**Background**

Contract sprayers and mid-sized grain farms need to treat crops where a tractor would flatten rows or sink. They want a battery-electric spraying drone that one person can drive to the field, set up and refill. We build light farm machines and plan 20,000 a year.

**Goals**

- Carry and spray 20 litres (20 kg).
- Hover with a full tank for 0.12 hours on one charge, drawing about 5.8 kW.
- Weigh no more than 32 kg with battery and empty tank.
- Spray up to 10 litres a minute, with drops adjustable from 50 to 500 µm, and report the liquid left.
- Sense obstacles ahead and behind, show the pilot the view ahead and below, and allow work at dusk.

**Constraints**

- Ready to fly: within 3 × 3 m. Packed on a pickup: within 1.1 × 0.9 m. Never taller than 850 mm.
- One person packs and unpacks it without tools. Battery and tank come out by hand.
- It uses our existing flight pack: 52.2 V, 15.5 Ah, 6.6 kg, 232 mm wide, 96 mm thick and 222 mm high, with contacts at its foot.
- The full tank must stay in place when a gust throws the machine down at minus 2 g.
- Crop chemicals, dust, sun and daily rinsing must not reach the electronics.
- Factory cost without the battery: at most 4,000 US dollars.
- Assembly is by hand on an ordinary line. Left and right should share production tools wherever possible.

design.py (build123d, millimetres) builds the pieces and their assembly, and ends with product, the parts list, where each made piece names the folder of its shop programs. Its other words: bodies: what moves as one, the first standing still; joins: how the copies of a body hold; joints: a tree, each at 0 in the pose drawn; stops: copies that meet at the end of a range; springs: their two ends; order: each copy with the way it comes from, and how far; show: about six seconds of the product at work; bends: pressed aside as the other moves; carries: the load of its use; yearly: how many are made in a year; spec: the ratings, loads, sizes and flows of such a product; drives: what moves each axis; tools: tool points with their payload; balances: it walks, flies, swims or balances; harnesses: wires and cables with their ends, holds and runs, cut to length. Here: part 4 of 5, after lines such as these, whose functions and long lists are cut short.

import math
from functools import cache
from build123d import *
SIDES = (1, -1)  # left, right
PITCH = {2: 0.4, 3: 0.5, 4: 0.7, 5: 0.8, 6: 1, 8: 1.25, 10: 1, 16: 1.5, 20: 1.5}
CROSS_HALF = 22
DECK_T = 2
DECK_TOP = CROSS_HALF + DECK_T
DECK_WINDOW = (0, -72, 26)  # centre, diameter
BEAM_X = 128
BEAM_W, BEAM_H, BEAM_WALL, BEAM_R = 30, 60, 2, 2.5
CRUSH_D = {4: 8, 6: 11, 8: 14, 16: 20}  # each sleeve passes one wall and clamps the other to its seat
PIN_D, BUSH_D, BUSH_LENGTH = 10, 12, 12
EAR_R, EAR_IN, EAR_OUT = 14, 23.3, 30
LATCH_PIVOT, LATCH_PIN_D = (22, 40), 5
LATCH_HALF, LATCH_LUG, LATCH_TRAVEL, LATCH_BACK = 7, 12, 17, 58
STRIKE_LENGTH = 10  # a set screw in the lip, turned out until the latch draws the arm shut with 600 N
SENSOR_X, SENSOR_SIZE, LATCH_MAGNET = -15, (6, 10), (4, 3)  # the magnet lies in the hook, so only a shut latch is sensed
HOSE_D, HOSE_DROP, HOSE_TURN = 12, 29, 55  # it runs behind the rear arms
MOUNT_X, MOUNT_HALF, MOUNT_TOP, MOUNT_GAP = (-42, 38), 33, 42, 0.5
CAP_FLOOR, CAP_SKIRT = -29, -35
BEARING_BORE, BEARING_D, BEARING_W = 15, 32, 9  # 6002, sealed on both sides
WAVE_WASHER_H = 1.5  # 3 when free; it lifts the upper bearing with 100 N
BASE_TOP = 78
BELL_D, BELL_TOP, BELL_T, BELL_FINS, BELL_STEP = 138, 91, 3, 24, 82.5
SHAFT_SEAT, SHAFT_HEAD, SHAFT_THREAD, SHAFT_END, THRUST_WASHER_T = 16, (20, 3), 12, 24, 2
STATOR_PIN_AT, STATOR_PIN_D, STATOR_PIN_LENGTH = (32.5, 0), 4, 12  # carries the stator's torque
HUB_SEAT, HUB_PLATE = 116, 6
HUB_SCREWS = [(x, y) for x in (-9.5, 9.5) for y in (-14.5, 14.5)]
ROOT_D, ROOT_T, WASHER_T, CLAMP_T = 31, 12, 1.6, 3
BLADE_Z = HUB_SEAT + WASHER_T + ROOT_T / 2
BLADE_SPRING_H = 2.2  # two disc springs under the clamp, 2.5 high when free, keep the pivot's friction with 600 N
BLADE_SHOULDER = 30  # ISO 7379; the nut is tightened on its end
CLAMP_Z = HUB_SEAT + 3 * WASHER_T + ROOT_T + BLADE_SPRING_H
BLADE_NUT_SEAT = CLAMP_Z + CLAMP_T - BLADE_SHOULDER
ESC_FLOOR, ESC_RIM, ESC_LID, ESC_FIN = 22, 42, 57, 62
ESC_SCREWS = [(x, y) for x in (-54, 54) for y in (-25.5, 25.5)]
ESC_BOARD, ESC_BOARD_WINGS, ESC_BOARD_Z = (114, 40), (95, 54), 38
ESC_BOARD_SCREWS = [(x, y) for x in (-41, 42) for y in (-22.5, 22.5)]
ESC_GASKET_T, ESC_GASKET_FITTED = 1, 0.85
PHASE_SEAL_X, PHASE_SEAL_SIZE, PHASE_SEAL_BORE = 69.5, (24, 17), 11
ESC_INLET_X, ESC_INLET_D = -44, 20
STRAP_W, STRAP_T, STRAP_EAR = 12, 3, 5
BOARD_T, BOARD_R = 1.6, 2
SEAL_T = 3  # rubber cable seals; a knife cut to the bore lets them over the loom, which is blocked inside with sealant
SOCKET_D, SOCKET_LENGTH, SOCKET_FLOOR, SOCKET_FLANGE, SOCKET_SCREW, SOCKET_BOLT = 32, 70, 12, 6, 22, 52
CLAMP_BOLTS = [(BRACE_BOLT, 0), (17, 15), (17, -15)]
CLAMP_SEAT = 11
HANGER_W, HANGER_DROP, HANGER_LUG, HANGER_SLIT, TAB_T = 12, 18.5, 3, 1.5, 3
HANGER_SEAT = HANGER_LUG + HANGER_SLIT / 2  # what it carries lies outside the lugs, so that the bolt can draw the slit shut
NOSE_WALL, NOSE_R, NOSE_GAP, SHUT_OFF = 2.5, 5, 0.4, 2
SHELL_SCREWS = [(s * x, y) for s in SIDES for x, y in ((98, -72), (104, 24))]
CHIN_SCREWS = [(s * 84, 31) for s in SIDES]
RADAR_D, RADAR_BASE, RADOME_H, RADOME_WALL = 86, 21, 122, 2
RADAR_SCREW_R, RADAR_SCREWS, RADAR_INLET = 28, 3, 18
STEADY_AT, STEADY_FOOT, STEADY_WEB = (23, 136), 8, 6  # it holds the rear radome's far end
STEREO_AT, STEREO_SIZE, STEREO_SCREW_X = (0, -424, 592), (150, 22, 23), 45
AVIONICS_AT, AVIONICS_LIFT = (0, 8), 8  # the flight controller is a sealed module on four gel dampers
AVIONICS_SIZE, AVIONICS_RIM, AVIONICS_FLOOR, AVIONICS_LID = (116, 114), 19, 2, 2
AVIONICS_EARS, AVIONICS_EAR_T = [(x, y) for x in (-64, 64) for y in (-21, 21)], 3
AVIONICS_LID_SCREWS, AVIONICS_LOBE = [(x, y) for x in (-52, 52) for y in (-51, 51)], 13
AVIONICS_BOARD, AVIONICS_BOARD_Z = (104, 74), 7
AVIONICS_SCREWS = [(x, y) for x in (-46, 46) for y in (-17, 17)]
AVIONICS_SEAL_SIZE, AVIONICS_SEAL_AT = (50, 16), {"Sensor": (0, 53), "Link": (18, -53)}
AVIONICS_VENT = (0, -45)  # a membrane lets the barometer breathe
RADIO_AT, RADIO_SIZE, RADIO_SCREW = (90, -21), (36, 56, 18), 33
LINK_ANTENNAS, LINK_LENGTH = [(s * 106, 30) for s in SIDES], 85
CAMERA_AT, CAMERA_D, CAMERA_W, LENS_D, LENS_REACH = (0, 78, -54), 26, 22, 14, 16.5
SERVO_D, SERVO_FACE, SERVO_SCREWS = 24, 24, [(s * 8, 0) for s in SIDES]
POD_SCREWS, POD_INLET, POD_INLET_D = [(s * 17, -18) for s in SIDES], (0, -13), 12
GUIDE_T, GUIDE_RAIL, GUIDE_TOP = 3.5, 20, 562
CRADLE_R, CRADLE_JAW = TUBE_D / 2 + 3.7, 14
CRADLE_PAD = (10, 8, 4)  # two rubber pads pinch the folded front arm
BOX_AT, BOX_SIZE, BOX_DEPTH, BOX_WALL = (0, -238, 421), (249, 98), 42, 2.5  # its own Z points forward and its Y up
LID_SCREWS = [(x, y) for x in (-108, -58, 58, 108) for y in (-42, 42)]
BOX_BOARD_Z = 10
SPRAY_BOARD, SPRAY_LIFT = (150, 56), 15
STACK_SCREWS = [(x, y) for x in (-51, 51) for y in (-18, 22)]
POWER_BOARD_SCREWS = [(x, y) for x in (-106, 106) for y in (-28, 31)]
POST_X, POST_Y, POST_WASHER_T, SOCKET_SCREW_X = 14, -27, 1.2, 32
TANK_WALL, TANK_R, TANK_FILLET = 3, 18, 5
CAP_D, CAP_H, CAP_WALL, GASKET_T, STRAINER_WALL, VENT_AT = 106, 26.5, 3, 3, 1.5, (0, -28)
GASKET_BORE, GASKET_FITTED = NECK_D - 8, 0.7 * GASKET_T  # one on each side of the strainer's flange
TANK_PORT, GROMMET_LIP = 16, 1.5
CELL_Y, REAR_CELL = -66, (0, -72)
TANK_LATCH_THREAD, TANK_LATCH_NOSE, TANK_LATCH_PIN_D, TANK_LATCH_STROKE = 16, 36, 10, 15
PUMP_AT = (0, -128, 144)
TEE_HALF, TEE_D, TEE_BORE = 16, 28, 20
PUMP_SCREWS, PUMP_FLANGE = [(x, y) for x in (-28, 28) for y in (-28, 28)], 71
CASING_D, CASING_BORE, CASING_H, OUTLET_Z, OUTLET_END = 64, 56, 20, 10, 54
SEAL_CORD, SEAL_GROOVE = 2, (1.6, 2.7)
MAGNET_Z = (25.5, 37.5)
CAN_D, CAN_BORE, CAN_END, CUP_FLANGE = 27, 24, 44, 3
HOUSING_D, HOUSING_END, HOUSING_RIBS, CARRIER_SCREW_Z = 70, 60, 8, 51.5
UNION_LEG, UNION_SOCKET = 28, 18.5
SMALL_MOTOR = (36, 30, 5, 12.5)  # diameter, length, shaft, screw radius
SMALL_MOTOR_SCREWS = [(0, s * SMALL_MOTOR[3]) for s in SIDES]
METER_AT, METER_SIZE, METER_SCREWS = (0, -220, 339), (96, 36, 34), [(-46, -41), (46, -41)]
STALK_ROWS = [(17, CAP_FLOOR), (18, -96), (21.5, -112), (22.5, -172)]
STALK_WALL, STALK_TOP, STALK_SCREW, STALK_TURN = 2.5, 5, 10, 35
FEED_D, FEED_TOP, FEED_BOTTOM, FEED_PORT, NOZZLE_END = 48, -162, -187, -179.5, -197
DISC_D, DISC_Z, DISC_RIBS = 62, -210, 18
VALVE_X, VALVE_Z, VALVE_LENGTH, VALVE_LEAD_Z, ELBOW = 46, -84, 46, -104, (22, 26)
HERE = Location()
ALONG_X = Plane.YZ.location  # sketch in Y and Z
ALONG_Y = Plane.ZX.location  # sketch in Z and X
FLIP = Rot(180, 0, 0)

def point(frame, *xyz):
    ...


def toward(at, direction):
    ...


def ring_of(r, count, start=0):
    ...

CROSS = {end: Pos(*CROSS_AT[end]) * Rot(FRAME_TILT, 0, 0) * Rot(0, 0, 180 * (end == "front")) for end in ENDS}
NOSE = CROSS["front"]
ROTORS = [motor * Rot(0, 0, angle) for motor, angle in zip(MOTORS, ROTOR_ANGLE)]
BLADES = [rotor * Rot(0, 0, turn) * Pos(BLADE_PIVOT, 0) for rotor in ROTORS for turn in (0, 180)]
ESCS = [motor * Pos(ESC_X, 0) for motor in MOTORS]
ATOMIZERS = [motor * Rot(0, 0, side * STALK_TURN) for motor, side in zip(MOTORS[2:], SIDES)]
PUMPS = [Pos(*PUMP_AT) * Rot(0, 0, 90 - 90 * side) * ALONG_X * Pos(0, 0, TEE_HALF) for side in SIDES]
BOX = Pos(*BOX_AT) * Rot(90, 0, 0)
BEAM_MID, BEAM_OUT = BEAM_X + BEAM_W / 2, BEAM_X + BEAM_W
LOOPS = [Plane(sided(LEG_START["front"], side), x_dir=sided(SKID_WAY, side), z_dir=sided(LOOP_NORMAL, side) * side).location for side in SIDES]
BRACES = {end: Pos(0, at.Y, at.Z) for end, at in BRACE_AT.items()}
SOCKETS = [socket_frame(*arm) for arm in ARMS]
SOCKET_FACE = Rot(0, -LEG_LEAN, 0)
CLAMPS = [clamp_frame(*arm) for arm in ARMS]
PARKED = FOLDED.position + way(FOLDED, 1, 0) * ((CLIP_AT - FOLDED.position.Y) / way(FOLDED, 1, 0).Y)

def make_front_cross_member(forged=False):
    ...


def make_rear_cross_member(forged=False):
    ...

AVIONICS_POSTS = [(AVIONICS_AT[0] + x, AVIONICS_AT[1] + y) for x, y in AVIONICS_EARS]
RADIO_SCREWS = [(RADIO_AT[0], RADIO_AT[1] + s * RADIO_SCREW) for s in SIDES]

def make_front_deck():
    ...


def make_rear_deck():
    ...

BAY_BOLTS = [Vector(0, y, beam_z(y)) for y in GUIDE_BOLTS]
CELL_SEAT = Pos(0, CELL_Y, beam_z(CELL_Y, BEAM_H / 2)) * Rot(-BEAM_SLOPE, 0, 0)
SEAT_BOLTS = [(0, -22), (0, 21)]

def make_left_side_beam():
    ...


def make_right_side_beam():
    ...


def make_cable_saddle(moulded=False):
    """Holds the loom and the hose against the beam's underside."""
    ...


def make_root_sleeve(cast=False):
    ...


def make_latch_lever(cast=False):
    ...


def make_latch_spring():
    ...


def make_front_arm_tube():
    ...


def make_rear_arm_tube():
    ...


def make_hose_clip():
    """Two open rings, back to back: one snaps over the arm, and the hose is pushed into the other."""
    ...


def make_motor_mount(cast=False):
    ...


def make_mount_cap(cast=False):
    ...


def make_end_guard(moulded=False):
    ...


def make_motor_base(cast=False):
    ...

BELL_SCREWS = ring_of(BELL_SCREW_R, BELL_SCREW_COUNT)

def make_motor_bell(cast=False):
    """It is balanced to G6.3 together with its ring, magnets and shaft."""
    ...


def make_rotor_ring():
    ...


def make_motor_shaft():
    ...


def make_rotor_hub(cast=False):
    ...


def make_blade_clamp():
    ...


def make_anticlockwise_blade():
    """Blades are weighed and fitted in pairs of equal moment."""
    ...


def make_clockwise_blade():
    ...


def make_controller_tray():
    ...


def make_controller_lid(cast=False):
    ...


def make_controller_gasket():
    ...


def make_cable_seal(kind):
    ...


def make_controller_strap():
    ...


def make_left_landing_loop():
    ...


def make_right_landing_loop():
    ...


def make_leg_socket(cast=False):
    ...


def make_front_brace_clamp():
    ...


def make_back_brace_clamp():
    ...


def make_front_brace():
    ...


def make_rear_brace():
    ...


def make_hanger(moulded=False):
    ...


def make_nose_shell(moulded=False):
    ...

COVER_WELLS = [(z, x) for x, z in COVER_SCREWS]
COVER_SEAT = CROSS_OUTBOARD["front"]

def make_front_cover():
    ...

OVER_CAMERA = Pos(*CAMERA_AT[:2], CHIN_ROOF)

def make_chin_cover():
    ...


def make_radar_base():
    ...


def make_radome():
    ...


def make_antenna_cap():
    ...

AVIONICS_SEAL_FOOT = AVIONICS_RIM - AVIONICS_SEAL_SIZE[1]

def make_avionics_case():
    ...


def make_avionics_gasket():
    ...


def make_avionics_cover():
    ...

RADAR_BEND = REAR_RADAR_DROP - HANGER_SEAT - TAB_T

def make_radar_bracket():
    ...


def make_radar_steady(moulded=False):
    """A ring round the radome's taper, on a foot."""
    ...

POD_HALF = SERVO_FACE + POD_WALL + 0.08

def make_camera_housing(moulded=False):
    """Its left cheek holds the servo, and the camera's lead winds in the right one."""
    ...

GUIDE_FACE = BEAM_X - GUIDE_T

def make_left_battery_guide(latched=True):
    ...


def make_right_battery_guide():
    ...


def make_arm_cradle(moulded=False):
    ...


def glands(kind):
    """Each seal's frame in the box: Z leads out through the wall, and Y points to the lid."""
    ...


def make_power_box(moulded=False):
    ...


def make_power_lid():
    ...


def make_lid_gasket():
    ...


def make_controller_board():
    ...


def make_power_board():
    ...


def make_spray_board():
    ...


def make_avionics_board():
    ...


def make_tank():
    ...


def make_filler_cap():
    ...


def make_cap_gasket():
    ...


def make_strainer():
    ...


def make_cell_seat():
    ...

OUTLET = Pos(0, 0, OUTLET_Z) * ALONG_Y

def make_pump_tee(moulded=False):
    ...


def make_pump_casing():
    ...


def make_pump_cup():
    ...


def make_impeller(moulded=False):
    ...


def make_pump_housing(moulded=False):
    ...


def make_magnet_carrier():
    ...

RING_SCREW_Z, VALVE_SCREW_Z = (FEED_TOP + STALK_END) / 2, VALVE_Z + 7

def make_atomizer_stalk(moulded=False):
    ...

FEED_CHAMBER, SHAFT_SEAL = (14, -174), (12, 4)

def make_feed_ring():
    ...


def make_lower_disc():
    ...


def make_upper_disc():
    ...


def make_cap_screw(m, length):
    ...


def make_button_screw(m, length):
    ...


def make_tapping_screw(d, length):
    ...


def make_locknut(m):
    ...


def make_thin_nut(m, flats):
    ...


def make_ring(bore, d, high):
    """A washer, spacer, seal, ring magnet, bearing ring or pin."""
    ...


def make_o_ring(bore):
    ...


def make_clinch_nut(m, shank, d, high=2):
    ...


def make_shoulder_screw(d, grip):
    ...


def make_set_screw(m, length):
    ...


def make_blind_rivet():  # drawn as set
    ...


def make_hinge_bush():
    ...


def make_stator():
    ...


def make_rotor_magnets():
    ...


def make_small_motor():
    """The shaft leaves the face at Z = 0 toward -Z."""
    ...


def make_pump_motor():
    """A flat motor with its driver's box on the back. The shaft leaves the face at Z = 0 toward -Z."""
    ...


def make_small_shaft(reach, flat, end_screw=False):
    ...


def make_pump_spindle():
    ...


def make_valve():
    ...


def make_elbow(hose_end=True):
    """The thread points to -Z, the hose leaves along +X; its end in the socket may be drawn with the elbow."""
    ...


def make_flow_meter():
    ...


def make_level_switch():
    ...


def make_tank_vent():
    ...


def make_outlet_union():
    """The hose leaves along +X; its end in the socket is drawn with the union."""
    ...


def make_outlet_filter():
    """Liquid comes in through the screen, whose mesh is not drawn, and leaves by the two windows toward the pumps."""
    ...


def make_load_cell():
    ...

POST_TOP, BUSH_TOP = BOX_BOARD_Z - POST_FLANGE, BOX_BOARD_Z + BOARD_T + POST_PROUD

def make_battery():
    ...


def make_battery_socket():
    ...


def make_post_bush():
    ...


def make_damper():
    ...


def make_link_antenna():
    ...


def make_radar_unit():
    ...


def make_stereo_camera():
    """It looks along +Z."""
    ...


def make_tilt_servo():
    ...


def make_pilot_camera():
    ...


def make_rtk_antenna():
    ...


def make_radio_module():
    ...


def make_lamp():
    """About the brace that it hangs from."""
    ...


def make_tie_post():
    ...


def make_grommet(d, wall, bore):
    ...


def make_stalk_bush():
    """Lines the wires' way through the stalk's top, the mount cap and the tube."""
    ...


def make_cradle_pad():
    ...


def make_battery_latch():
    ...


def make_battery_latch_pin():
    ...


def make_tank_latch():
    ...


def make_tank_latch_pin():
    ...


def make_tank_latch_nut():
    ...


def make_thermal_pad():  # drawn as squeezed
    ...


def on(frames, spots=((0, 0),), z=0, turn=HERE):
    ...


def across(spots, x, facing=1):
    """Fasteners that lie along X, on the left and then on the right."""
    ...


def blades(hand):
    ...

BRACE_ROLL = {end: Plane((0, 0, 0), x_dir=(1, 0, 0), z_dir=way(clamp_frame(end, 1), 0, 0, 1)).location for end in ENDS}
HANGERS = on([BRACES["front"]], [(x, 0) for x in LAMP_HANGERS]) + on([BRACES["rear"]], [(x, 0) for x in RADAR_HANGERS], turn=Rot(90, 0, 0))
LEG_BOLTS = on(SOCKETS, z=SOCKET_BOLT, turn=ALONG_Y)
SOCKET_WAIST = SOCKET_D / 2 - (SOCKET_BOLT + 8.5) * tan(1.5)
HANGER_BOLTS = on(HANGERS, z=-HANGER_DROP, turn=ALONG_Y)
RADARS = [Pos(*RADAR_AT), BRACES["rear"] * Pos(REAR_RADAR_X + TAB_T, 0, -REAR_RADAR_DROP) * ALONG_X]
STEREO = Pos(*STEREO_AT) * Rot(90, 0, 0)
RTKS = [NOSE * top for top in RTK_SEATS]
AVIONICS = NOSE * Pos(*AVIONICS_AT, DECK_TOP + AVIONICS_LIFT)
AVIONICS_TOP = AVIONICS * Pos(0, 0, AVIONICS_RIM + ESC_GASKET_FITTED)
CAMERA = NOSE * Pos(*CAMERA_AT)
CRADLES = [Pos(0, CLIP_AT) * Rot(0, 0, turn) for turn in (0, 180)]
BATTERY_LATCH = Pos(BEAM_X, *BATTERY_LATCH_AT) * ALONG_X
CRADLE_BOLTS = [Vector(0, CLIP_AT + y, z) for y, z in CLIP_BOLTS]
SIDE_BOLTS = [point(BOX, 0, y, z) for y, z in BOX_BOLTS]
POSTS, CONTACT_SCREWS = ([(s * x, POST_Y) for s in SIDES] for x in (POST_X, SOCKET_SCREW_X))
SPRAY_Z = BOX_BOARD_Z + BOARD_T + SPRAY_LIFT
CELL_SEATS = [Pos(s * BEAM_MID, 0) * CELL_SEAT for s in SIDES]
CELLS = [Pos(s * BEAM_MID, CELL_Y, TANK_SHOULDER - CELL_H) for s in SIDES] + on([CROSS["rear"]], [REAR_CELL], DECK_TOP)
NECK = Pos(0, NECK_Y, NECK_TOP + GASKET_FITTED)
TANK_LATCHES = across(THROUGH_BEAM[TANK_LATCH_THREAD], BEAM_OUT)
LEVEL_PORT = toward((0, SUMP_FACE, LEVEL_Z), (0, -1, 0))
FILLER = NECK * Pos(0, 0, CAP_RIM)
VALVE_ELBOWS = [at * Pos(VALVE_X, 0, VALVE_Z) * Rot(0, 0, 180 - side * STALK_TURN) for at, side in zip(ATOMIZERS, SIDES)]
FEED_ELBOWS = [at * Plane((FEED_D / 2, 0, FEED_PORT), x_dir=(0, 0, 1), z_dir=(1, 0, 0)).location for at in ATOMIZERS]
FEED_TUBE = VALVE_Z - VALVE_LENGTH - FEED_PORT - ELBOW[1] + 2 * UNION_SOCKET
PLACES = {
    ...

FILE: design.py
    "Bell screw": on(ROTORS, BELL_SCREWS, BELL_TOP),
    "Motor shaft": ROTORS,
    "Bearing spacer": on(ROTORS, z=MOUNT_TOP + BEARING_W),
    "Shaft shim": on(ROTORS, z=MOUNT_TOP - THRUST_WASHER_T),
    "Shaft nut": on(ROTORS, z=MOUNT_TOP - THRUST_WASHER_T, turn=FLIP),
    "Rotor hub": ROTORS,
    "Blade clamp": on(ROTORS, z=CLAMP_Z),
    "Hub screw": on(ROTORS, HUB_SCREWS, CLAMP_Z + CLAMP_T),
    "Anticlockwise blade": on(blades(1), z=BLADE_Z),
    "Clockwise blade": on(blades(-1), z=BLADE_Z),
    "Lower blade washer": on(BLADES, z=HUB_SEAT),
    "Upper blade washer": on(BLADES, z=BLADE_Z + ROOT_T / 2),
    "Blade thrust washer": on(BLADES, z=BLADE_Z + ROOT_T / 2 + WASHER_T),
    "Blade spring washer": on(BLADES, z=CLAMP_Z - BLADE_SPRING_H),
    "Blade bolt": on(BLADES, z=CLAMP_Z + CLAMP_T),
    "Blade nut washer": on(BLADES, z=BLADE_NUT_SEAT, turn=FLIP),
    "Blade nut": on(BLADES, z=BLADE_NUT_SEAT - WASHER_T, turn=FLIP),
    "Controller tray": ESCS,
    "Controller lid": ESCS,
    "Controller gasket": on(ESCS, z=ESC_RIM - ESC_GASKET_T),
    "Phase seal": on(ESCS, [(PHASE_SEAL_X - SEAL_T / 2, 0)], ESC_RIM, ALONG_X),
    "Controller strap": on(ESCS, [(x, 0) for x, _ in ESC_SCREWS[::2]]),
    "Grommet": on(ESCS, [(ESC_INLET_X, 0)], ESC_FLOOR),
    "Controller board": on(ESCS, z=ESC_BOARD_Z),
    "Thermal pad": ESCS,
    "Controller board screw": on(ESCS, ESC_BOARD_SCREWS, ESC_BOARD_Z + BOARD_T),
    "Controller screw": on(ESCS, ESC_SCREWS, -STRAP_EAR, FLIP),
    "Left landing loop": LOOPS[:1],
    "Right landing loop": LOOPS[1:],
    "Leg socket": SOCKETS,
    "Leg bolt": on(LEG_BOLTS, z=SOCKET_WAIST),
    "Leg nut": on(LEG_BOLTS, z=-SOCKET_WAIST, turn=FLIP),
    "Leg screw": on([socket * SOCKET_FACE for socket in SOCKETS], [(0, s * SOCKET_SCREW) for s in SIDES], SOCKET_FLANGE),
    "Front brace": [BRACES["front"] * BRACE_ROLL["front"]],
    "Rear brace": [BRACES["rear"] * BRACE_ROLL["rear"]],
    "Front brace clamp": CLAMPS,
    "Back brace clamp": CLAMPS,
    "Clamp bolt": on(CLAMPS, CLAMP_BOLTS, CLAMP_SEAT),
    "Clamp nut": on(CLAMPS, CLAMP_BOLTS, -CLAMP_SEAT, FLIP),
    "Hanger": HANGERS,
    "Hanger bolt": on(HANGER_BOLTS, z=HANGER_SEAT),
    "Hanger nut": on(HANGER_BOLTS, z=-HANGER_SEAT - TAB_T, turn=FLIP),
    "Lamp": [BRACES["front"]],
    "Radar bracket": [RADARS[1] * Pos(0, 0, -TAB_T)],
    "Radar steady": on(RADARS[1:], z=STEADY_AT[1], turn=Rot(0, 180, 0)),
    "Steady screw": on(RADARS[1:], [(STEADY_AT[0], RADAR_BEND + TAB_T)], STEADY_AT[1] - STEADY_WEB / 2, ALONG_Y),
    "Radar base": RADARS,
    "Front radome": on(RADARS[:1], z=RADAR_BASE),
    "Rear radome": on(RADARS[1:], z=RADAR_BASE),
    "Radar unit": on(RADARS, z=3),
    "Radar screw": [at for radar, t in zip(RADARS, (NOSE_WALL, TAB_T)) for at in on([radar], ring_of(RADAR_SCREW_R, RADAR_SCREWS, 90), -t, FLIP)],
    "Nose shell": [NOSE],
    "Front cover": [NOSE],
    "Shell screw": on([NOSE], SHELL_SCREWS, DECK_TOP + NOSE_WALL),
    "Cover screw": on([NOSE * ALONG_Y], COVER_WELLS, COVER_SEAT + NOSE_WALL),
    "Stereo camera": [STEREO],
    "Stereo screw": on([STEREO], [(s * STEREO_SCREW_X, 0) for s in SIDES], -NOSE_WALL, FLIP),
    "RTK antenna": RTKS,
    "Antenna nut": on(RTKS, z=-NOSE_WALL, turn=FLIP),
    "Antenna cap": RTKS,
    "Damper nut": on([NOSE], AVIONICS_POSTS, CROSS_HALF, FLIP),
    "Damper": on([NOSE], AVIONICS_POSTS, DECK_TOP),
    "Avionics case": [AVIONICS],
    "Damper screw": on([AVIONICS], AVIONICS_EARS, AVIONICS_EAR_T),
    "Avionics board": on([AVIONICS], z=AVIONICS_BOARD_Z),
    "Avionics board screw": on([AVIONICS], AVIONICS_SCREWS, AVIONICS_BOARD_Z + BOARD_T),
    **{f"{kind} seal": on([AVIONICS], [(x, y + SEAL_T / 2)], AVIONICS_SEAL_FOOT, Rot(90, 0, 0)) for kind, (x, y) in AVIONICS_SEAL_AT.items()},
    "Avionics gasket": on([AVIONICS], z=AVIONICS_RIM),
    "Avionics cover": [AVIONICS_TOP],
    "Avionics vent": on([AVIONICS_TOP], [AVIONICS_VENT], AVIONICS_LID),
    "Avionics screw": on([AVIONICS_TOP], AVIONICS_LID_SCREWS, AVIONICS_LID),
    "Radio module": on([NOSE], [RADIO_AT], DECK_TOP),
    "Radio nut": on([NOSE], RADIO_SCREWS, CROSS_HALF, FLIP),
    "Radio screw": on([NOSE], RADIO_SCREWS, DECK_TOP + 3),
    "Link antenna": on([NOSE], LINK_ANTENNAS, -CROSS_HALF, FLIP),
    "Chin cover": [NOSE],
    "Chin screw": on([NOSE], CHIN_SCREWS, -CROSS_HALF - NOSE_WALL, FLIP),
    "Camera housing": [CAMERA],
    "Camera housing screw": on([NOSE * OVER_CAMERA], POD_SCREWS, NOSE_WALL),
    "Camera grommet": on([NOSE * OVER_CAMERA], [POD_INLET]),
    "Tilt servo": [CAMERA],
    "Tilt output": on([CAMERA * ALONG_X], z=CAMERA_W / 2 - 7),
    "Servo screw": on([CAMERA * ALONG_X], SERVO_SCREWS, POD_HALF),
    "Pilot camera": [CAMERA],
    "Left battery guide": [HERE],
    "Right battery guide": [HERE],
    "Guide bolt": across(BAY_BOLTS, BEAM_OUT),
    "Guide nut": across(BAY_BOLTS, GUIDE_FACE, -1),
    "Arm cradle": CRADLES,
    "Cradle pad": [at * Pos(PARKED.X + CRADLE_PAD[0] / 2, 0, PARKED.Z) * turn * Pos(0, 0, -CRADLE_R) for at in CRADLES for turn in (HERE, FLIP)],
    "Battery latch": [BATTERY_LATCH],
    "Battery latch pin": [BATTERY_LATCH],
    "Battery latch nut": on([BATTERY_LATCH], z=-GUIDE_T, turn=FLIP),
    "Cradle bolt": across(CRADLE_BOLTS, GUIDE_FACE, -1),
    "Cradle nut": across(CRADLE_BOLTS, BEAM_X + 3.1),
    "Power box": [BOX],
    "Power lid": on([BOX], z=BOX_DEPTH + GASKET_FITTED),
    "Lid gasket": on([BOX], z=BOX_DEPTH),
    "Arm seal": on([BOX * at for at in glands("Arm")], z=-SEAL_T / 2),
    "Tank seal": on([BOX * at for at in glands("Tank")], z=-SEAL_T / 2),
    "Lead seal": on([BOX * at for at in glands("Lead")], z=-SEAL_T / 2),
    "Box bolt": across(SIDE_BOLTS, BEAM_X),
    "Box nut": across(SIDE_BOLTS, GUIDE_FACE - 2.8, -1),
    "Lid screw": on([BOX], LID_SCREWS, BOX_DEPTH + GASKET_FITTED + BOX_WALL),
    "Battery socket": [HERE],
    "Socket screw": on([BOX], CONTACT_SCREWS, BOX_WALL),
    "Post bush": on([BOX], POSTS),
    "Post washer": on([BOX], POSTS, BUSH_TOP),
    "Post screw": on([BOX], POSTS, BUSH_TOP + POST_WASHER_T),
    "Power board": on([BOX], z=BOX_BOARD_Z),
    "Spray board": on([BOX], z=SPRAY_Z),
    "Power board screw": on([BOX], POWER_BOARD_SCREWS, BOX_BOARD_Z + BOARD_T),
    "Board spacer": on([BOX], STACK_SCREWS, BOX_BOARD_Z + BOARD_T),
    "Stack screw": on([BOX], STACK_SCREWS, SPRAY_Z + BOARD_T),
    "Battery": [HERE],
    "Cell seat": [Pos(s * BEAM_MID, CELL_Y, CELL_SEAT.position.Z) for s in SIDES],
    "Seat bolt": on(CELL_SEATS, SEAT_BOLTS, 4),
    "Seat nut": on(CELL_SEATS, SEAT_BOLTS, -BEAM_H, FLIP),
    "Load cell": CELLS,
    "Cell nut": on([CROSS["rear"]], [REAR_CELL], CROSS_HALF, FLIP),
    "Tank latch sleeve": on(TANK_LATCHES, z=BEAM_WALL - BEAM_W),
    "Tank latch": TANK_LATCHES,
    "Tank latch pin": TANK_LATCHES,
    "Tank latch nut": on(TANK_LATCHES, z=-BEAM_W, turn=FLIP),
    "Tank": [HERE],
    "Strainer": [NECK],
    "Cap gasket": on([NECK], z=-GASKET_T) + on([NECK], z=STRAINER_WALL),
    "Filler cap": [FILLER],
    "Tank grommet": on([LEVEL_PORT], z=-TANK_WALL) + on([FILLER], [VENT_AT], CAP_H - CAP_WALL),
    "Tank vent": on([FILLER], [VENT_AT], CAP_H + GROMMET_LIP),
    "Level switch": on([LEVEL_PORT], z=GROMMET_LIP),
    "Pump tee": [Pos(*PUMP_AT) * ALONG_X],
    "Outlet filter": [Pos(*PUMP_AT) * ALONG_X * ALONG_X],
    "Pump casing": PUMPS,
    "Pump cup": PUMPS,
    "Impeller": PUMPS,
    "Pump housing": PUMPS,
    "Magnet carrier": PUMPS,
    "Inlet seal": on(PUMPS, z=-SEAL_GROOVE[1] / 2),
    "Casing seal": on(PUMPS, z=CASING_H - SEAL_GROOVE[1] / 2),
    "Pump spindle": PUMPS,
    "Inner magnet": on(PUMPS, z=MAGNET_Z[0]),
    "Outer magnet": on(PUMPS, z=MAGNET_Z[0]),
    "Pump motor": on(PUMPS, z=HOUSING_END),
    "Pump shaft": on(PUMPS, z=HOUSING_END, turn=Rot(0, 0, -90)),
    "Carrier screw": on(PUMPS, [(0, -6)], CARRIER_SCREW_Z, Rot(90, 0, 0)),
    "Outlet union": [Pos(point(pump * OUTLET, 0, 0, OUTLET_END - UNION_SOCKET)) * Rot(0, 0, -90) for pump in PUMPS],
    "Pump motor screw": on(PUMPS, SMALL_MOTOR_SCREWS, HOUSING_END - 3, FLIP),
    "Pump screw": on(PUMPS, PUMP_SCREWS, CASING_H + CUP_FLANGE + 3.5),
    "Flow meter": [Pos(*METER_AT)],
    "Meter screw": on([BOX], METER_SCREWS, -2.5, FLIP),
    "Atomizer stalk": ATOMIZERS,
    "Stalk screw": on(ATOMIZERS, ring_of(STALK_SCREW, 2, 90), CAP_FLOOR - STALK_TOP, FLIP),
    "Stalk bush": on(ATOMIZERS, z=CAP_FLOOR - STALK_TOP),
    "Feed ring": ATOMIZERS,
    "Ring screw": [at * toward((s * (STALK_ROWS[-1][0] - 0.05), 0, RING_SCREW_Z), (s, 0, 0)) for at in ATOMIZERS for s in SIDES],
    "Shaft seal": on(ATOMIZERS, z=FEED_TOP - SHAFT_SEAL[1]),
    "Atomizer motor": on(ATOMIZERS, z=FEED_TOP),
    "Atomizer shaft": on(ATOMIZERS, z=FEED_TOP),
    "Atomizer motor screw": on(ATOMIZERS, SMALL_MOTOR_SCREWS, FEED_BOTTOM, FLIP),
    "Lower disc": ATOMIZERS,
    "Upper disc": ATOMIZERS,
    "Disc screw": on(ATOMIZERS, z=DISC_Z - 2, turn=FLIP),
    "Valve": ATOMIZERS,
    "Valve screw": on(ATOMIZERS, [(20.9, 0)], VALVE_SCREW_Z, ALONG_X),
    "Valve elbow": VALVE_ELBOWS,
    "Feed elbow": FEED_ELBOWS,
    "Feed tube": on(ATOMIZERS, [(VALVE_X, 0)], FEED_PORT + ELBOW[1] - UNION_SOCKET),
}

if __name__ == "__main__":
    assembly = Compound(children=[
        *[at * make_front_cross_member() for at in PLACES["Front cross member"]],  # Front cross member
        *[at * make_rear_cross_member() for at in PLACES["Rear cross member"]],  # Rear cross member
        *[at * make_front_deck() for at in PLACES["Front deck"]],  # Front deck
        *[at * make_rear_deck() for at in PLACES["Rear deck"]],  # Rear deck
        *[at * make_button_screw(4, 10) for at in PLACES["Deck screw"]],  # Deck screw
        *[at * make_left_side_beam() for at in PLACES["Left side beam"]],  # Left side beam
        *[at * make_right_side_beam() for at in PLACES["Right side beam"]],  # Right side beam
        *[at * make_ring(8.4, CRUSH_D[8], BEAM_W - BEAM_WALL) for at in PLACES["Crush sleeve"]],  # Crush sleeve
        *[at * make_ring(6.4, CRUSH_D[6], BEAM_W - BEAM_WALL) for at in PLACES["Guide sleeve"]],  # Guide sleeve
        *[at * make_ring(4.3, CRUSH_D[4], BEAM_H - BEAM_WALL) for at in PLACES["Seat sleeve"]],  # Seat sleeve
        *[at * make_button_screw(8, 45) for at in PLACES["Frame bolt"]],  # Frame bolt
        *[at * make_cable_saddle() for at in PLACES["Cable saddle"]],  # Cable saddle
        *[at * make_tapping_screw(3.5, 9.5) for at in PLACES["Saddle screw"]],  # Saddle screw
        *[at * make_tie_post() for at in PLACES["Tie post"]],  # Tie post
        *[at * make_tapping_screw(2.9, 9.5) for at in PLACES["Tie screw"]],  # Tie screw
        *[at * make_grommet(DECK_WINDOW[2], DECK_T, 21) for at in PLACES["Deck grommet"]],  # Deck grommet
        *[at * make_hinge_bush() for at in PLACES["Hinge bush"]],  # Hinge bush
        *[at * make_shoulder_screw(PIN_D, 2 * EAR_OUT) for at in PLACES["Hinge pin"]],  # Hinge pin
        *[at * make_locknut(8) for at in PLACES["Hinge nut"]],  # Hinge nut
        *[at * make_root_sleeve() for at in PLACES["Root sleeve"]],  # Root sleeve
        *[at * make_blind_rivet() for at in PLACES["Arm rivet"]],  # Arm rivet
        *[at * make_latch_lever() for at in PLACES["Latch lever"]],  # Latch lever
        *[at * make_ring(0, LATCH_PIN_D, 2 * LATCH_LUG) for at in PLACES["Latch pin"]],  # Latch pin
        *[at * make_latch_spring() for at in PLACES["Latch spring"]],  # Latch spring
        *[at * make_set_screw(5, STRIKE_LENGTH) for at in PLACES["Latch strike"]],  # Latch strike
        *[at * make_ring(0, *LATCH_MAGNET) for at in PLACES["Latch magnet"]],  # Latch magnet
        *[at * make_ring(0, *SENSOR_SIZE) for at in PLACES["Latch sensor"]],  # Latch sensor
        *[at * make_front_arm_tube() for at in PLACES["Front arm tube"]],  # Front arm tube
        *[at * make_rear_arm_tube() for at in PLACES["Rear arm tube"]],  # Rear arm tube
        *[at * make_hose_clip() for at in PLACES["Hose clip"]],  # Hose clip
        *[at * make_motor_mount() for at in PLACES["Motor mount"]],  # Motor mount
        *[at * make_mount_cap() for at in PLACES["Mount cap"]],  # Mount cap
        *[at * make_end_guard() for at in PLACES["End guard"]],  # End guard
        *[at * make_tapping_screw(3.5, 9.5) for at in PLACES["Guard screw"]],  # Guard screw
        *[at * make_cap_screw(6, 16) for at in PLACES["Motor screw"]],  # Motor screw
        *[at * make_cap_screw(4, 40) for at in PLACES["Mount screw"]],  # Mount screw
        *[at * make_motor_base() for at in PLACES["Motor base"]],  # Motor base
        *[at * make_stator() for at in PLACES["Stator"]],  # Stator
        *[at * make_ring(0, STATOR_PIN_D, STATOR_PIN_LENGTH) for at in PLACES["Stator pin"]],  # Stator pin

        *[at * make_rotor_magnets() for at in PLACES["Rotor magnets"]],  # Rotor magnets
        *[at * make_ring(20.6, BEARING_D, BEARING_W) for at in PLACES["Bearing outer ring"]],  # Bearing outer ring
        *[at * make_ring(BEARING_BORE, 20.4, BEARING_W) for at in PLACES["Bearing inner ring"]],  # Bearing inner ring
        *[at * make_ring(26.5, 31.5, WAVE_WASHER_H) for at in PLACES["Wave washer"]],  # Wave washer
        *[at * make_motor_bell() for at in PLACES["Motor bell"]],  # Motor bell
        *[at * make_rotor_ring() for at in PLACES["Rotor ring"]],  # Rotor ring
        *[at * make_button_screw(3, 10) for at in PLACES["Bell screw"]],  # Bell screw
        *[at * make_motor_shaft() for at in PLACES["Motor shaft"]],  # Motor shaft
        *[at * make_ring(15.2, 19, BASE_TOP - MOUNT_TOP - 2 * BEARING_W) for at in PLACES["Bearing spacer"]],  # Bearing spacer
        *[at * make_ring(12.1, 20, THRUST_WASHER_T) for at in PLACES["Shaft shim"]],  # Shaft shim
        *[at * make_locknut(SHAFT_THREAD) for at in PLACES["Shaft nut"]],  # Shaft nut
        *[at * make_rotor_hub() for at in PLACES["Rotor hub"]],  # Rotor hub
        *[at * make_blade_clamp() for at in PLACES["Blade clamp"]],  # Blade clamp
        *[at * make_cap_screw(5, 55) for at in PLACES["Hub screw"]],  # Hub screw
        *[at * make_anticlockwise_blade() for at in PLACES["Anticlockwise blade"]],  # Anticlockwise blade
        *[at * make_clockwise_blade() for at in PLACES["Clockwise blade"]],  # Clockwise blade
        *[at * make_ring(8.4, 16, WASHER_T) for at in PLACES["Lower blade washer"]],  # Lower blade washer
        *[at * make_ring(8.4, 16, WASHER_T) for at in PLACES["Upper blade washer"]],  # Upper blade washer
        *[at * make_ring(8.4, 16, WASHER_T) for at in PLACES["Blade thrust washer"]],  # Blade thrust washer
        *[at * make_ring(8.2, 16, BLADE_SPRING_H) for at in PLACES["Blade spring washer"]],  # Blade spring washer
        *[at * make_shoulder_screw(8, BLADE_SHOULDER) for at in PLACES["Blade bolt"]],  # Blade bolt
        *[at * make_ring(6.4, 12, WASHER_T) for at in PLACES["Blade nut washer"]],  # Blade nut washer
        *[at * make_locknut(6) for at in PLACES["Blade nut"]],  # Blade nut
        *[at * make_controller_tray() for at in PLACES["Controller tray"]],  # Controller tray
        *[at * make_controller_lid() for at in PLACES["Controller lid"]],  # Controller lid
        *[at * make_controller_gasket() for at in PLACES["Controller gasket"]],  # Controller gasket
        *[at * make_cable_seal("Phase") for at in PLACES["Phase seal"]],  # Phase seal
        *[at * make_controller_strap() for at in PLACES["Controller strap"]],  # Controller strap
        *[at * make_grommet(ESC_INLET_D + 4, 2.5, 9.4) for at in PLACES["Grommet"]],  # Grommet
        *[at * make_controller_board() for at in PLACES["Controller board"]],  # Controller board
        *[at * make_thermal_pad() for at in PLACES["Thermal pad"]],  # Thermal pad
        *[at * make_tapping_screw(2.9, 9.5) for at in PLACES["Controller board screw"]],  # Controller board screw
        *[at * make_cap_screw(4, 55) for at in PLACES["Controller screw"]],  # Controller screw
        *[at * make_left_landing_loop() for at in PLACES["Left landing loop"]],  # Left landing loop
        *[at * make_right_landing_loop() for at in PLACES["Right landing loop"]],  # Right landing loop
        *[at * make_leg_socket() for at in PLACES["Leg socket"]],  # Leg socket
        *[at * make_cap_screw(4, 35) for at in PLACES["Leg bolt"]],  # Leg bolt
        *[at * make_locknut(4) for at in PLACES["Leg nut"]],  # Leg nut
        *[at * make_cap_screw(6, 16) for at in PLACES["Leg screw"]],  # Leg screw
        *[at * make_front_brace() for at in PLACES["Front brace"]],  # Front brace
        *[at * make_rear_brace() for at in PLACES["Rear brace"]],  # Rear brace
        *[at * make_front_brace_clamp() for at in PLACES["Front brace clamp"]],  # Front brace clamp
        *[at * make_back_brace_clamp() for at in PLACES["Back brace clamp"]],  # Back brace clamp
        *[at * make_cap_screw(4, 30) for at in PLACES["Clamp bolt"]],  # Clamp bolt
        *[at * make_locknut(4) for at in PLACES["Clamp nut"]],  # Clamp nut
        *[at * make_hanger() for at in PLACES["Hanger"]],  # Hanger
        *[at * make_button_screw(4, 16) for at in PLACES["Hanger bolt"]],  # Hanger bolt
        *[at * make_locknut(4) for at in PLACES["Hanger nut"]],  # Hanger nut
        *[at * make_lamp() for at in PLACES["Lamp"]],  # Lamp
        *[at * make_radar_bracket() for at in PLACES["Radar bracket"]],  # Radar bracket
        *[at * make_radar_steady() for at in PLACES["Radar steady"]],  # Radar steady
        *[at * make_tapping_screw(2.9, 13) for at in PLACES["Steady screw"]],  # Steady screw
        *[at * make_radar_base() for at in PLACES["Radar base"]],  # Radar base
        *[at * make_radome() for at in PLACES["Front radome"]],  # Front radome
        *[at * make_radome() for at in PLACES["Rear radome"]],  # Rear radome
        *[at * make_radar_unit() for at in PLACES["Radar unit"]],  # Radar unit
        *[at * make_button_screw(4, 12) for at in PLACES["Radar screw"]],  # Radar screw
        *[at * make_nose_shell() for at in PLACES["Nose shell"]],  # Nose shell
        *[at * make_front_cover() for at in PLACES["Front cover"]],  # Front cover
        *[at * make_button_screw(4, 12) for at in PLACES["Shell screw"]],  # Shell screw
        *[at * make_button_screw(4, 12) for at in PLACES["Cover screw"]],  # Cover screw
        *[at * make_stereo_camera() for at in PLACES["Stereo camera"]],  # Stereo camera
        *[at * make_button_screw(4, 10) for at in PLACES["Stereo screw"]],  # Stereo screw
        *[at * make_rtk_antenna() for at in PLACES["RTK antenna"]],  # RTK antenna
        *[at * make_thin_nut(10, 16) for at in PLACES["Antenna nut"]],  # Antenna nut
        *[at * make_antenna_cap() for at in PLACES["Antenna cap"]],  # Antenna cap
        *[at * make_clinch_nut(3, 4.2, 6.3, 1.5) for at in PLACES["Damper nut"]],  # Damper nut
        *[at * make_damper() for at in PLACES["Damper"]],  # Damper
        *[at * make_avionics_case() for at in PLACES["Avionics case"]],  # Avionics case
        *[at * make_button_screw(3, 6) for at in PLACES["Damper screw"]],  # Damper screw
        *[at * make_avionics_board() for at in PLACES["Avionics board"]],  # Avionics board
        *[at * make_tapping_screw(2.9, 6.5) for at in PLACES["Avionics board screw"]],  # Avionics board screw
        *[at * make_cable_seal("Sensor") for at in PLACES["Sensor seal"]],  # Sensor seal
        *[at * make_cable_seal("Link") for at in PLACES["Link seal"]],  # Link seal
        *[at * make_avionics_gasket() for at in PLACES["Avionics gasket"]],  # Avionics gasket
        *[at * make_avionics_cover() for at in PLACES["Avionics cover"]],  # Avionics cover
        *[at * make_ring(0, 10, 0.3) for at in PLACES["Avionics vent"]],  # Avionics vent
        *[at * make_tapping_screw(2.9, 9.5) for at in PLACES["Avionics screw"]],  # Avionics screw
        *[at * make_radio_module() for at in PLACES["Radio module"]],  # Radio module
        *[at * make_clinch_nut(4, 5.4, 7.9) for at in PLACES["Radio nut"]],  # Radio nut
        *[at * make_button_screw(4, 8) for at in PLACES["Radio screw"]],  # Radio screw
        *[at * make_link_antenna() for at in PLACES["Link antenna"]],  # Link antenna
        *[at * make_chin_cover() for at in PLACES["Chin cover"]],  # Chin cover
        *[at * make_button_screw(4, 12) for at in PLACES["Chin screw"]],  # Chin screw
        *[at * make_camera_housing() for at in PLACES["Camera housing"]],  # Camera housing
        *[at * make_tapping_screw(2.9, 9.5) for at in PLACES["Camera housing screw"]],  # Camera housing screw
        *[at * make_grommet(POD_INLET_D, NOSE_WALL, 2.4) for at in PLACES["Camera grommet"]],  # Camera grommet
        *[at * make_tilt_servo() for at in PLACES["Tilt servo"]],  # Tilt servo
        *[at * make_ring(0, 6, 17.9) for at in PLACES["Tilt output"]],  # Tilt output
        *[at * make_button_screw(3, 8) for at in PLACES["Servo screw"]],  # Servo screw
        *[at * make_pilot_camera() for at in PLACES["Pilot camera"]],  # Pilot camera
        *[at * make_left_battery_guide() for at in PLACES["Left battery guide"]],  # Left battery guide
        *[at * make_right_battery_guide() for at in PLACES["Right battery guide"]],  # Right battery guide
        *[at * make_button_screw(6, 40) for at in PLACES["Guide bolt"]],  # Guide bolt
        *[at * make_locknut(6) for at in PLACES["Guide nut"]],  # Guide nut
        *[at * make_arm_cradle() for at in PLACES["Arm cradle"]],  # Arm cradle
        *[at * make_cradle_pad() for at in PLACES["Cradle pad"]],  # Cradle pad
        *[at * make_battery_latch() for at in PLACES["Battery latch"]],  # Battery latch
        *[at * make_battery_latch_pin() for at in PLACES["Battery latch pin"]],  # Battery latch pin
        *[at * make_thin_nut(10, 16) for at in PLACES["Battery latch nut"]],  # Battery latch nut
        *[at * make_button_screw(4, 12) for at in PLACES["Cradle bolt"]],  # Cradle bolt
        *[at * make_locknut(4) for at in PLACES["Cradle nut"]],  # Cradle nut
        *[at * make_power_box() for at in PLACES["Power box"]],  # Power box
        *[at * make_power_lid() for at in PLACES["Power lid"]],  # Power lid
        *[at * make_lid_gasket() for at in PLACES["Lid gasket"]],  # Lid gasket
        *[at * make_cable_seal("Arm") for at in PLACES["Arm seal"]],  # Arm seal
        *[at * make_cable_seal("Tank") for at in PLACES["Tank seal"]],  # Tank seal
        *[at * make_cable_seal("Lead") for at in PLACES["Lead seal"]],  # Lead seal
        *[at * make_button_screw(4, 12) for at in PLACES["Box bolt"]],  # Box bolt
        *[at * make_locknut(4) for at in PLACES["Box nut"]],  # Box nut
        *[at * make_tapping_screw(3.5, 16) for at in PLACES["Lid screw"]],  # Lid screw
        *[at * make_battery_socket() for at in PLACES["Battery socket"]],  # Battery socket
        *[at * make_button_screw(4, 10) for at in PLACES["Socket screw"]],  # Socket screw
        *[at * make_post_bush() for at in PLACES["Post bush"]],  # Post bush
        *[at * make_ring(6.4, 12, POST_WASHER_T) for at in PLACES["Post washer"]],  # Post washer
        *[at * make_button_screw(6, 12) for at in PLACES["Post screw"]],  # Post screw
        *[at * make_power_board() for at in PLACES["Power board"]],  # Power board
        *[at * make_spray_board() for at in PLACES["Spray board"]],  # Spray board
        *[at * make_tapping_screw(2.9, 9.5) for at in PLACES["Power board screw"]],  # Power board screw
        *[at * make_ring(3.2, 6, SPRAY_LIFT) for at in PLACES["Board spacer"]],  # Board spacer
        *[at * make_tapping_screw(2.9, 25) for at in PLACES["Stack screw"]],  # Stack screw
        *[at * make_battery() for at in PLACES["Battery"]],  # Battery
        *[at * make_cell_seat() for at in PLACES["Cell seat"]],  # Cell seat
        *[at * make_cap_screw(4, 70) for at in PLACES["Seat bolt"]],  # Seat bolt
        *[at * make_locknut(4) for at in PLACES["Seat nut"]],  # Seat nut
        *[at * make_load_cell() for at in PLACES["Load cell"]],  # Load cell
        *[at * make_clinch_nut(5, 6.4, 8.7) for at in PLACES["Cell nut"]],  # Cell nut
        *[at * make_ring(TANK_LATCH_THREAD + 0.2, CRUSH_D[TANK_LATCH_THREAD], BEAM_W - BEAM_WALL) for at in PLACES["Tank latch sleeve"]],  # Tank latch sleeve
        *[at * make_tank_latch() for at in PLACES["Tank latch"]],  # Tank latch
        *[at * make_tank_latch_pin() for at in PLACES["Tank latch pin"]],  # Tank latch pin
        *[at * make_tank_latch_nut() for at in PLACES["Tank latch nut"]],  # Tank latch nut
        *[at * make_tank() for at in PLACES["Tank"]],  # Tank
        *[at * make_strainer() for at in PLACES["Strainer"]],  # Strainer
        *[at * make_cap_gasket() for at in PLACES["Cap gasket"]],  # Cap gasket
        *[at * make_filler_cap() for at in PLACES["Filler cap"]],  # Filler cap
        *[at * make_grommet(TANK_PORT, TANK_WALL, 11.2) for at in PLACES["Tank grommet"]],  # Tank grommet
        *[at * make_tank_vent() for at in PLACES["Tank vent"]],  # Tank vent
        *[at * make_level_switch() for at in PLACES["Level switch"]],  # Level switch
        *[at * make_pump_tee() for at in PLACES["Pump tee"]],  # Pump tee
        *[at * make_outlet_filter() for at in PLACES["Outlet filter"]],  # Outlet filter
        *[at * make_pump_casing() for at in PLACES["Pump casing"]],  # Pump casing
        *[at * make_pump_cup() for at in PLACES["Pump cup"]],  # Pump cup
        *[at * make_impeller() for at in PLACES["Impeller"]],  # Impeller
        *[at * make_pump_housing() for at in PLACES["Pump housing"]],  # Pump housing
        *[at * make_magnet_carrier() for at in PLACES["Magnet carrier"]],  # Magnet carrier
        *[at * make_o_ring(TEE_BORE) for at in PLACES["Inlet seal"]],  # Inlet seal
        *[at * make_o_ring(CASING_BORE) for at in PLACES["Casing seal"]],  # Casing seal
        *[at * make_pump_spindle() for at in PLACES["Pump spindle"]],  # Pump spindle
        *[at * make_ring(12.05, 22.6, MAGNET_Z[1] - MAGNET_Z[0]) for at in PLACES["Inner magnet"]],  # Inner magnet
        *[at * make_ring(28.6, 35, MAGNET_Z[1] - MAGNET_Z[0]) for at in PLACES["Outer magnet"]],  # Outer magnet
        *[at * make_pump_motor() for at in PLACES["Pump motor"]],  # Pump motor
        *[at * make_small_shaft(14, 10) for at in PLACES["Pump shaft"]],  # Pump shaft
        *[at * make_set_screw(3, 4) for at in PLACES["Carrier screw"]],  # Carrier screw
        *[at * make_outlet_union() for at in PLACES["Outlet union"]],  # Outlet union
        *[at * make_button_screw(3, 8) for at in PLACES["Pump motor screw"]],  # Pump motor screw
        *[at * make_tapping_screw(4.2, 38) for at in PLACES["Pump screw"]],  # Pump screw
        *[at * make_flow_meter() for at in PLACES["Flow meter"]],  # Flow meter
        *[at * make_tapping_screw(2.9, 9.5) for at in PLACES["Meter screw"]],  # Meter screw
        *[at * make_atomizer_stalk() for at in PLACES["Atomizer stalk"]],  # Atomizer stalk
        *[at * make_button_screw(4, 12) for at in PLACES["Stalk screw"]],  # Stalk screw
        *[at * make_stalk_bush() for at in PLACES["Stalk bush"]],  # Stalk bush
        *[at * make_feed_ring() for at in PLACES["Feed ring"]],  # Feed ring
        *[at * make_button_screw(3, 8) for at in PLACES["Ring screw"]],  # Ring screw
        *[at * make_ring(SMALL_MOTOR[2], SHAFT_SEAL[0] + 0.25, SHAFT_SEAL[1]) for at in PLACES["Shaft seal"]],  # Shaft seal
        *[at * make_small_motor() for at in PLACES["Atomizer motor"]],  # Atomizer motor
        *[at * make_small_shaft(FEED_TOP - DISC_Z, 11.5, True) for at in PLACES["Atomizer shaft"]],  # Atomizer shaft
        *[at * make_button_screw(3, 30) for at in PLACES["Atomizer motor screw"]],  # Atomizer motor screw
        *[at * make_lower_disc() for at in PLACES["Lower disc"]],  # Lower disc
        *[at * make_upper_disc() for at in PLACES["Upper disc"]],  # Upper disc
        *[at * make_button_screw(3, 8) for at in PLACES["Disc screw"]],  # Disc screw
        *[at * make_valve() for at in PLACES["Valve"]],  # Valve
        *[at * make_tapping_screw(2.9, 9.5) for at in PLACES["Valve screw"]],  # Valve screw
        *[at * make_elbow() for at in PLACES["Valve elbow"]],  # Valve elbow
        *[at * make_elbow(hose_end=False) for at in PLACES["Feed elbow"]],  # Feed elbow
        *[at * make_ring(8, HOSE_D, FEED_TUBE) for at in PLACES["Feed tube"]],  # Feed tube
    ])


# ---------------------------------------------------------------- the product


def made(material, finish, **more):
    return {"material": material, "finish": finish, **more}


def unit(name, grams, finish, **more):
    return {"bought": name, "grams": grams, "finish": finish, **more}


def thread(m, start, end, male=False):
    return {"male": male, "d": m, "pitch": PITCH[m], "from": list(start), "to": list(end)}


def threads(m, spots, z0, z1, frame=HERE):
    return [thread(m, point(frame, x, y, z0), point(frame, x, y, z1)) for x, y in spots]


LIFT_MOTOR = "frameless brushless outrunner motor 100 x 28, 59 rpm/V, 52 V 4600 W"
PUMP_MOTOR = "sealed flat brushless motor 64 x 14 with driver, 52 V 100 W, 9000 rpm"
DISC_MOTOR = "sealed brushless motor 36 x 30 with driver and long shaft, 52 V 150 W, 15000 rpm"
TILT_SERVO = "round micro servo 24 mm with splined output, 12 V, 0.15 N m"
PLUNGER = "spring-loaded indexing plunger M10 x 1, pin 6, stroke 6, with rest position"
TANK_PLUNGER = "spring-loaded indexing plunger M16 x 1.5 x 36, pin 10, stroke 15, with rest position, stainless"
COUPLING = "encapsulated magnetic coupling ring set 22.6 / 35 x 12, 8 poles"

PIECES = {
    "Front cross member": made("aluminium 6061-T6", "#1b1b1d paint"),
    "Rear cross member": made("aluminium 6061-T6", "#1b1b1d paint"),
    "Front deck": made("aluminium 5052-H32", "#1b1b1d paint"),
    "Rear deck": made("aluminium 5052-H32", "#1b1b1d paint"),
    "Deck screw": {"bought": "ISO7380 M4x10 with threadlocker"},
    "Left side beam": made("aluminium 6061-T6", "#1b1b1d paint"),
    "Right side beam": made("aluminium 6061-T6", "#1b1b1d paint"),
    "Crush sleeve": unit("aluminium spacer sleeve 14 x 8.4 x 28", 7.4, "aluminium"),
    "Guide sleeve": unit("aluminium spacer sleeve 11 x 6.4 x 28", 4.8, "aluminium"),
    "Seat sleeve": unit("aluminium spacer sleeve 8 x 4.3 x 58", 5.6, "aluminium"),
    "Frame bolt": {"bought": "ISO7380 M8x45 10.9 with threadlocker"},
    "Cable saddle": made("PA6", "#1d1d1f plastic"),
    "Saddle screw": {"bought": "TAPPING 3.5x9.5"},
    "Tie post": unit("screw-on cable tie mount, 20 high", 1.3, "black plastic", material="PA6"),
    "Tie screw": {"bought": "TAPPING 2.9x9.5"},
    "Deck grommet": unit("rubber grommet for a 26 hole, bore 21", 2, "black rubber", material="rubber EPDM"),
    "Hinge bush": unit("flanged PTFE-lined bronze bush 10 x 12 x 12", 4.5, "bronze"),
    "Hinge pin": unit("ISO 7379 shoulder screw 10 x 60, M8, class 12.9, zinc flake", 50, "zinc steel", threads=[thread(8, (0, 0, -2 * EAR_OUT), (0, 0, -2 * EAR_OUT - 13), True)]),
    "Hinge nut": {"bought": "ISO7040 M8"},
    "Root sleeve": made("aluminium A380", "#1b1b1d paint"),
    "Arm rivet": unit("sealed blind rivet 4.8 x 11, stainless", 1.8, "stainless steel", set=True),
    "Latch lever": made("aluminium A380", "#1b1b1d paint"),
    "Latch pin": {"bought": "ISO2338 5x24"},
    "Latch spring": made("stainless steel 304", "stainless steel"),
    "Latch strike": {"bought": "ISO4026 M5x10 A2 with threadlocker", "finish": "stainless steel"},
    "Latch magnet": {"bought": "MAGNET 4x3"},
    "Latch sensor": unit("potted reed sensor 6 x 10, shuts within 5 mm", 2, "black plastic"),
    "Front arm tube": made("aluminium 6061-T6", "#2a2a2d paint"),
    "Rear arm tube": made("aluminium 6061-T6", "#2a2a2d paint"),
    "Hose clip": made("PA6", "#1d1d1f plastic", flexible=True),
    "Motor mount": made("aluminium A380", "#1b1b1d paint"),
    "Mount cap": made("aluminium A380", "#1b1b1d paint"),
    "End guard": made("PA6", "#1d1d1f plastic"),
    "Guard screw": {"bought": "TAPPING 3.5x9.5"},
    "Motor screw": {"bought": "ISO4762 M6x16 with threadlocker"},
    "Mount screw": {"bought": "ISO4762 M4x40 with threadlocker"},
    "Motor base": made("aluminium A380", "#1b1b1d paint"),
    "Stator": unit(LIFT_MOTOR, 760, "copper"),
    "Stator pin": {"bought": "ISO2338 4x12"},
    "Rotor magnets": unit(LIFT_MOTOR, 240, "nickel"),
    "Bearing outer ring": {"bought": "BEARING 6002"},
    "Bearing inner ring": {"bought": "BEARING 6002"},
    "Wave washer": unit("wave spring washer for a 6002 bearing, 26.5 x 31.5, 3 high when free", 0.7, "blackened steel"),
    "Motor bell": made("aluminium A380", "#c9cacc paint"),
    "Rotor ring": made("mild steel S235", "zinc steel"),
    "Bell screw": {"bought": "ISO7380 M3x10 with threadlocker"},
    "Motor shaft": made("alloy steel 42CrMo4", "nickel steel"),
    "Bearing spacer": unit("ground spacer sleeve 15.2 x 19 x 18", 14, "steel"),
    "Shaft shim": unit("hardened washer 12.1 x 20 x 2", 3, "steel"),
    "Shaft nut": {"bought": "ISO10511 M12x1"},
    "Rotor hub": made("aluminium A380", "#1b1b1d paint"),
    "Blade clamp": made("aluminium 5052-H32", "#1b1b1d paint"),
    "Hub screw": {"bought": "ISO4762 M5x55 with threadlocker"},
    "Anticlockwise blade": made("PA6-GF30", "#3a3a3d plastic"),
    "Clockwise blade": made("PA6-GF30", "#3a3a3d plastic"),
    "Lower blade washer": {"bought": "NYLON M8"},
    "Upper blade washer": {"bought": "NYLON M8"},
    "Blade thrust washer": {"bought": "ISO7089 M8"},
    "Blade spring washer": unit("pair of disc spring washers DIN 2093 A16, 2.5 high when free", 2, "blackened steel"),
    "Blade bolt": unit("ISO 7379 shoulder screw 8 x 30, M6, class 12.9, zinc flake", 19, "zinc steel", threads=[thread(6, (0, 0, -BLADE_SHOULDER), (0, 0, -BLADE_SHOULDER - 11), True)]),
    "Blade nut washer": {"bought": "ISO7089 M6"},
    "Blade nut": {"bought": "ISO7040 M6"},
    "Controller tray": made("PA6-GF30 V0", "#1d1d1f plastic"),
    "Controller lid": made("aluminium A380", "#5c5955 paint"),
    "Controller gasket": made("rubber EPDM", "black rubber"),
    "Phase seal": made("rubber EPDM", "black rubber"),
    "Controller strap": made("PA6-GF30", "#1d1d1f plastic"),
    "Grommet": unit("rubber grommet for a 24 hole, bore 9", 3, "black rubber", material="rubber EPDM"),
    "Controller board": made("FR4", "green"),
    "Thermal pad": unit("thermal gap pad 34 x 34 x 2.5", 5, "grey rubber", material="silicone"),
    "Controller board screw": {"bought": "TAPPING 2.9x9.5"},
    "Controller screw": {"bought": "ISO4762 M4x55 with threadlocker"},
    "Left landing loop": made("aluminium 6061-T6", "#1b1b1d paint"),
    "Right landing loop": made("aluminium 6061-T6", "#1b1b1d paint"),
    "Leg socket": made("aluminium A380", "#1b1b1d paint"),
    "Leg bolt": {"bought": "ISO4762 M4x35"},
    "Leg nut": {"bought": "ISO10511 M4"},
    "Leg screw": {"bought": "ISO4762 M6x16 with threadlocker"},
    "Front brace": made("aluminium 6061-T6", "#1b1b1d paint"),
    "Rear brace": made("aluminium 6061-T6", "#1b1b1d paint"),
    "Front brace clamp": made("PA6-GF30", "#1d1d1f plastic"),
    "Back brace clamp": made("PA6-GF30", "#1d1d1f plastic"),
    "Clamp bolt": {"bought": "ISO4762 M4x30"},
    "Clamp nut": {"bought": "ISO10511 M4"},
    "Hanger": made("PA6-GF30", "#1d1d1f plastic"),
    "Hanger bolt": {"bought": "ISO7380 M4x16"},
    "Hanger nut": {"bought": "ISO10511 M4"},
    "Lamp": unit("LED work lamp 12 V 10 W", 110, "black plastic"),
    "Radar bracket": made("aluminium 5052-H32", "#1b1b1d paint"),
    "Radar steady": made("ASA", "#1d1d1f plastic"),
    "Steady screw": {"bought": "TAPPING 2.9x13"},
    "Radar base": made("aluminium A380", "#4a4b4e paint"),
    "Front radome": made("ASA", "#a5a4a6 plastic", folder="radome"),
    "Rear radome": made("ASA", "#5e5b5a plastic", folder="radome"),
    "Radar unit": unit("phased-array radar module 24 GHz, 12 V 10 W, CAN", 300, "aluminium", threads=threads(4, ring_of(RADAR_SCREW_R, RADAR_SCREWS, 90), 0, 9)),
    "Radar screw": {"bought": "ISO7380 M4x12 with nylon patch"},
    "Nose shell": made("ASA", "#b4b6ba plastic"),
    "Front cover": made("ASA", "#b4b6ba plastic"),
    "Shell screw": {"bought": "ISO7380 M4x12 with nylon patch"},
    "Cover screw": {"bought": "ISO7380 M4x12 with nylon patch"},
    "Stereo camera": unit("stereo camera bar with depth processor, 12 V 3 W, CAN", 130, "#2b2b30 plastic", threads=threads(4, [(s * STEREO_SCREW_X, 0) for s in SIDES], 0, 10)),
    "Stereo screw": {"bought": "ISO7380 M4x10 with nylon patch"},
    "RTK antenna": unit("helical RTK antenna, M10 stem", 30, "black plastic", threads=[thread(10, (0, 0, 0), (0, 0, -10), True)]),
    "Antenna nut": {"bought": "ISO4035 M10x1 with nylon patch"},
    "Antenna cap": made("ASA", "#a5a4a6 plastic"),
    "Damper nut": {"bought": "CLINCH M3"},
    "Damper": unit("silicone gel vibration mount 8 x 8, M3 stud and nut", 1.2, "grey rubber",
                   threads=[thread(3, (0, 0, 0), (0, 0, -5), True), thread(3, (0, 0, AVIONICS_LIFT), (0, 0, AVIONICS_LIFT - 4))]),
    "Avionics case": made("aluminium A380", "#1b1b1d paint"),
    "Damper screw": {"bought": "ISO7380 M3x6 with nylon patch"},
    "Avionics board": made("FR4", "green"),
    "Avionics board screw": {"bought": "TAPPING 2.9x6.5"},
    "Sensor seal": made("rubber EPDM", "black rubber"),
    "Link seal": made("rubber EPDM", "black rubber"),
    "Avionics gasket": made("rubber EPDM", "black rubber"),
    "Avionics cover": made("aluminium A380", "#1b1b1d paint"),
    "Avionics vent": unit("self-adhesive ePTFE membrane vent 10, IP67", 0.05, "white plastic"),
    "Avionics screw": {"bought": "TAPPING 2.9x9.5"},
    "Radio module": unit("radio link and dual RTK receiver 12 V 8 W, serial", 110, "black paint"),
    "Radio nut": {"bought": "CLINCH M4"},
    "Radio screw": {"bought": "ISO7380 M4x8 with threadlocker"},
    "Link antenna": unit("rod antenna 2.4 and 5.8 GHz with lead, M6 stud", 14, "black plastic", threads=[thread(6, (0, 0, 0), (0, 0, -8), True)]),
    "Chin cover": made("ASA", "#b4b6ba plastic"),
    "Chin screw": {"bought": "ISO7380 M4x12 with nylon patch"},
    "Camera housing": made("ASA", "#1d1d1f plastic"),
    "Camera housing screw": {"bought": "TAPPING 2.9x9.5"},
    "Camera grommet": unit("slit rubber grommet for a 12 hole, bore 2.4", 0.8, "black rubber", material="rubber EPDM"),
    "Tilt servo": unit(TILT_SERVO, 22, "black plastic", threads=threads(3, SERVO_SCREWS, SERVO_FACE, SERVO_FACE - 8, ALONG_X)),
    "Tilt output": unit(TILT_SERVO, 4, "steel"),
    "Servo screw": {"bought": "ISO7380 M3x8 with nylon patch"},
    "Pilot camera": unit("sealed FPV camera 12 V 2 W", 28, "black plastic"),
    "Left battery guide": made("PA6-GF30", "#1d1d1f plastic"),
    "Right battery guide": made("PA6-GF30", "#1d1d1f plastic"),
    "Guide bolt": {"bought": "ISO7380 M6x40"},
    "Guide nut": {"bought": "ISO7040 M6"},
    "Arm cradle": made("PA6-GF30", "#1d1d1f plastic"),
    "Cradle pad": unit("rubber buffer 10 x 8 x 4", 0.4, "black rubber", material="rubber CR"),
    "Battery latch": unit(PLUNGER, 22, "stainless steel", threads=[thread(10, (0, 0, 0), (0, 0, -10), True)]),
    "Battery latch pin": unit(PLUNGER, 12, "black plastic"),
    "Battery latch nut": {"bought": "ISO4035 M10x1 with threadlocker"},
    "Cradle bolt": {"bought": "ISO7380 M4x12"},
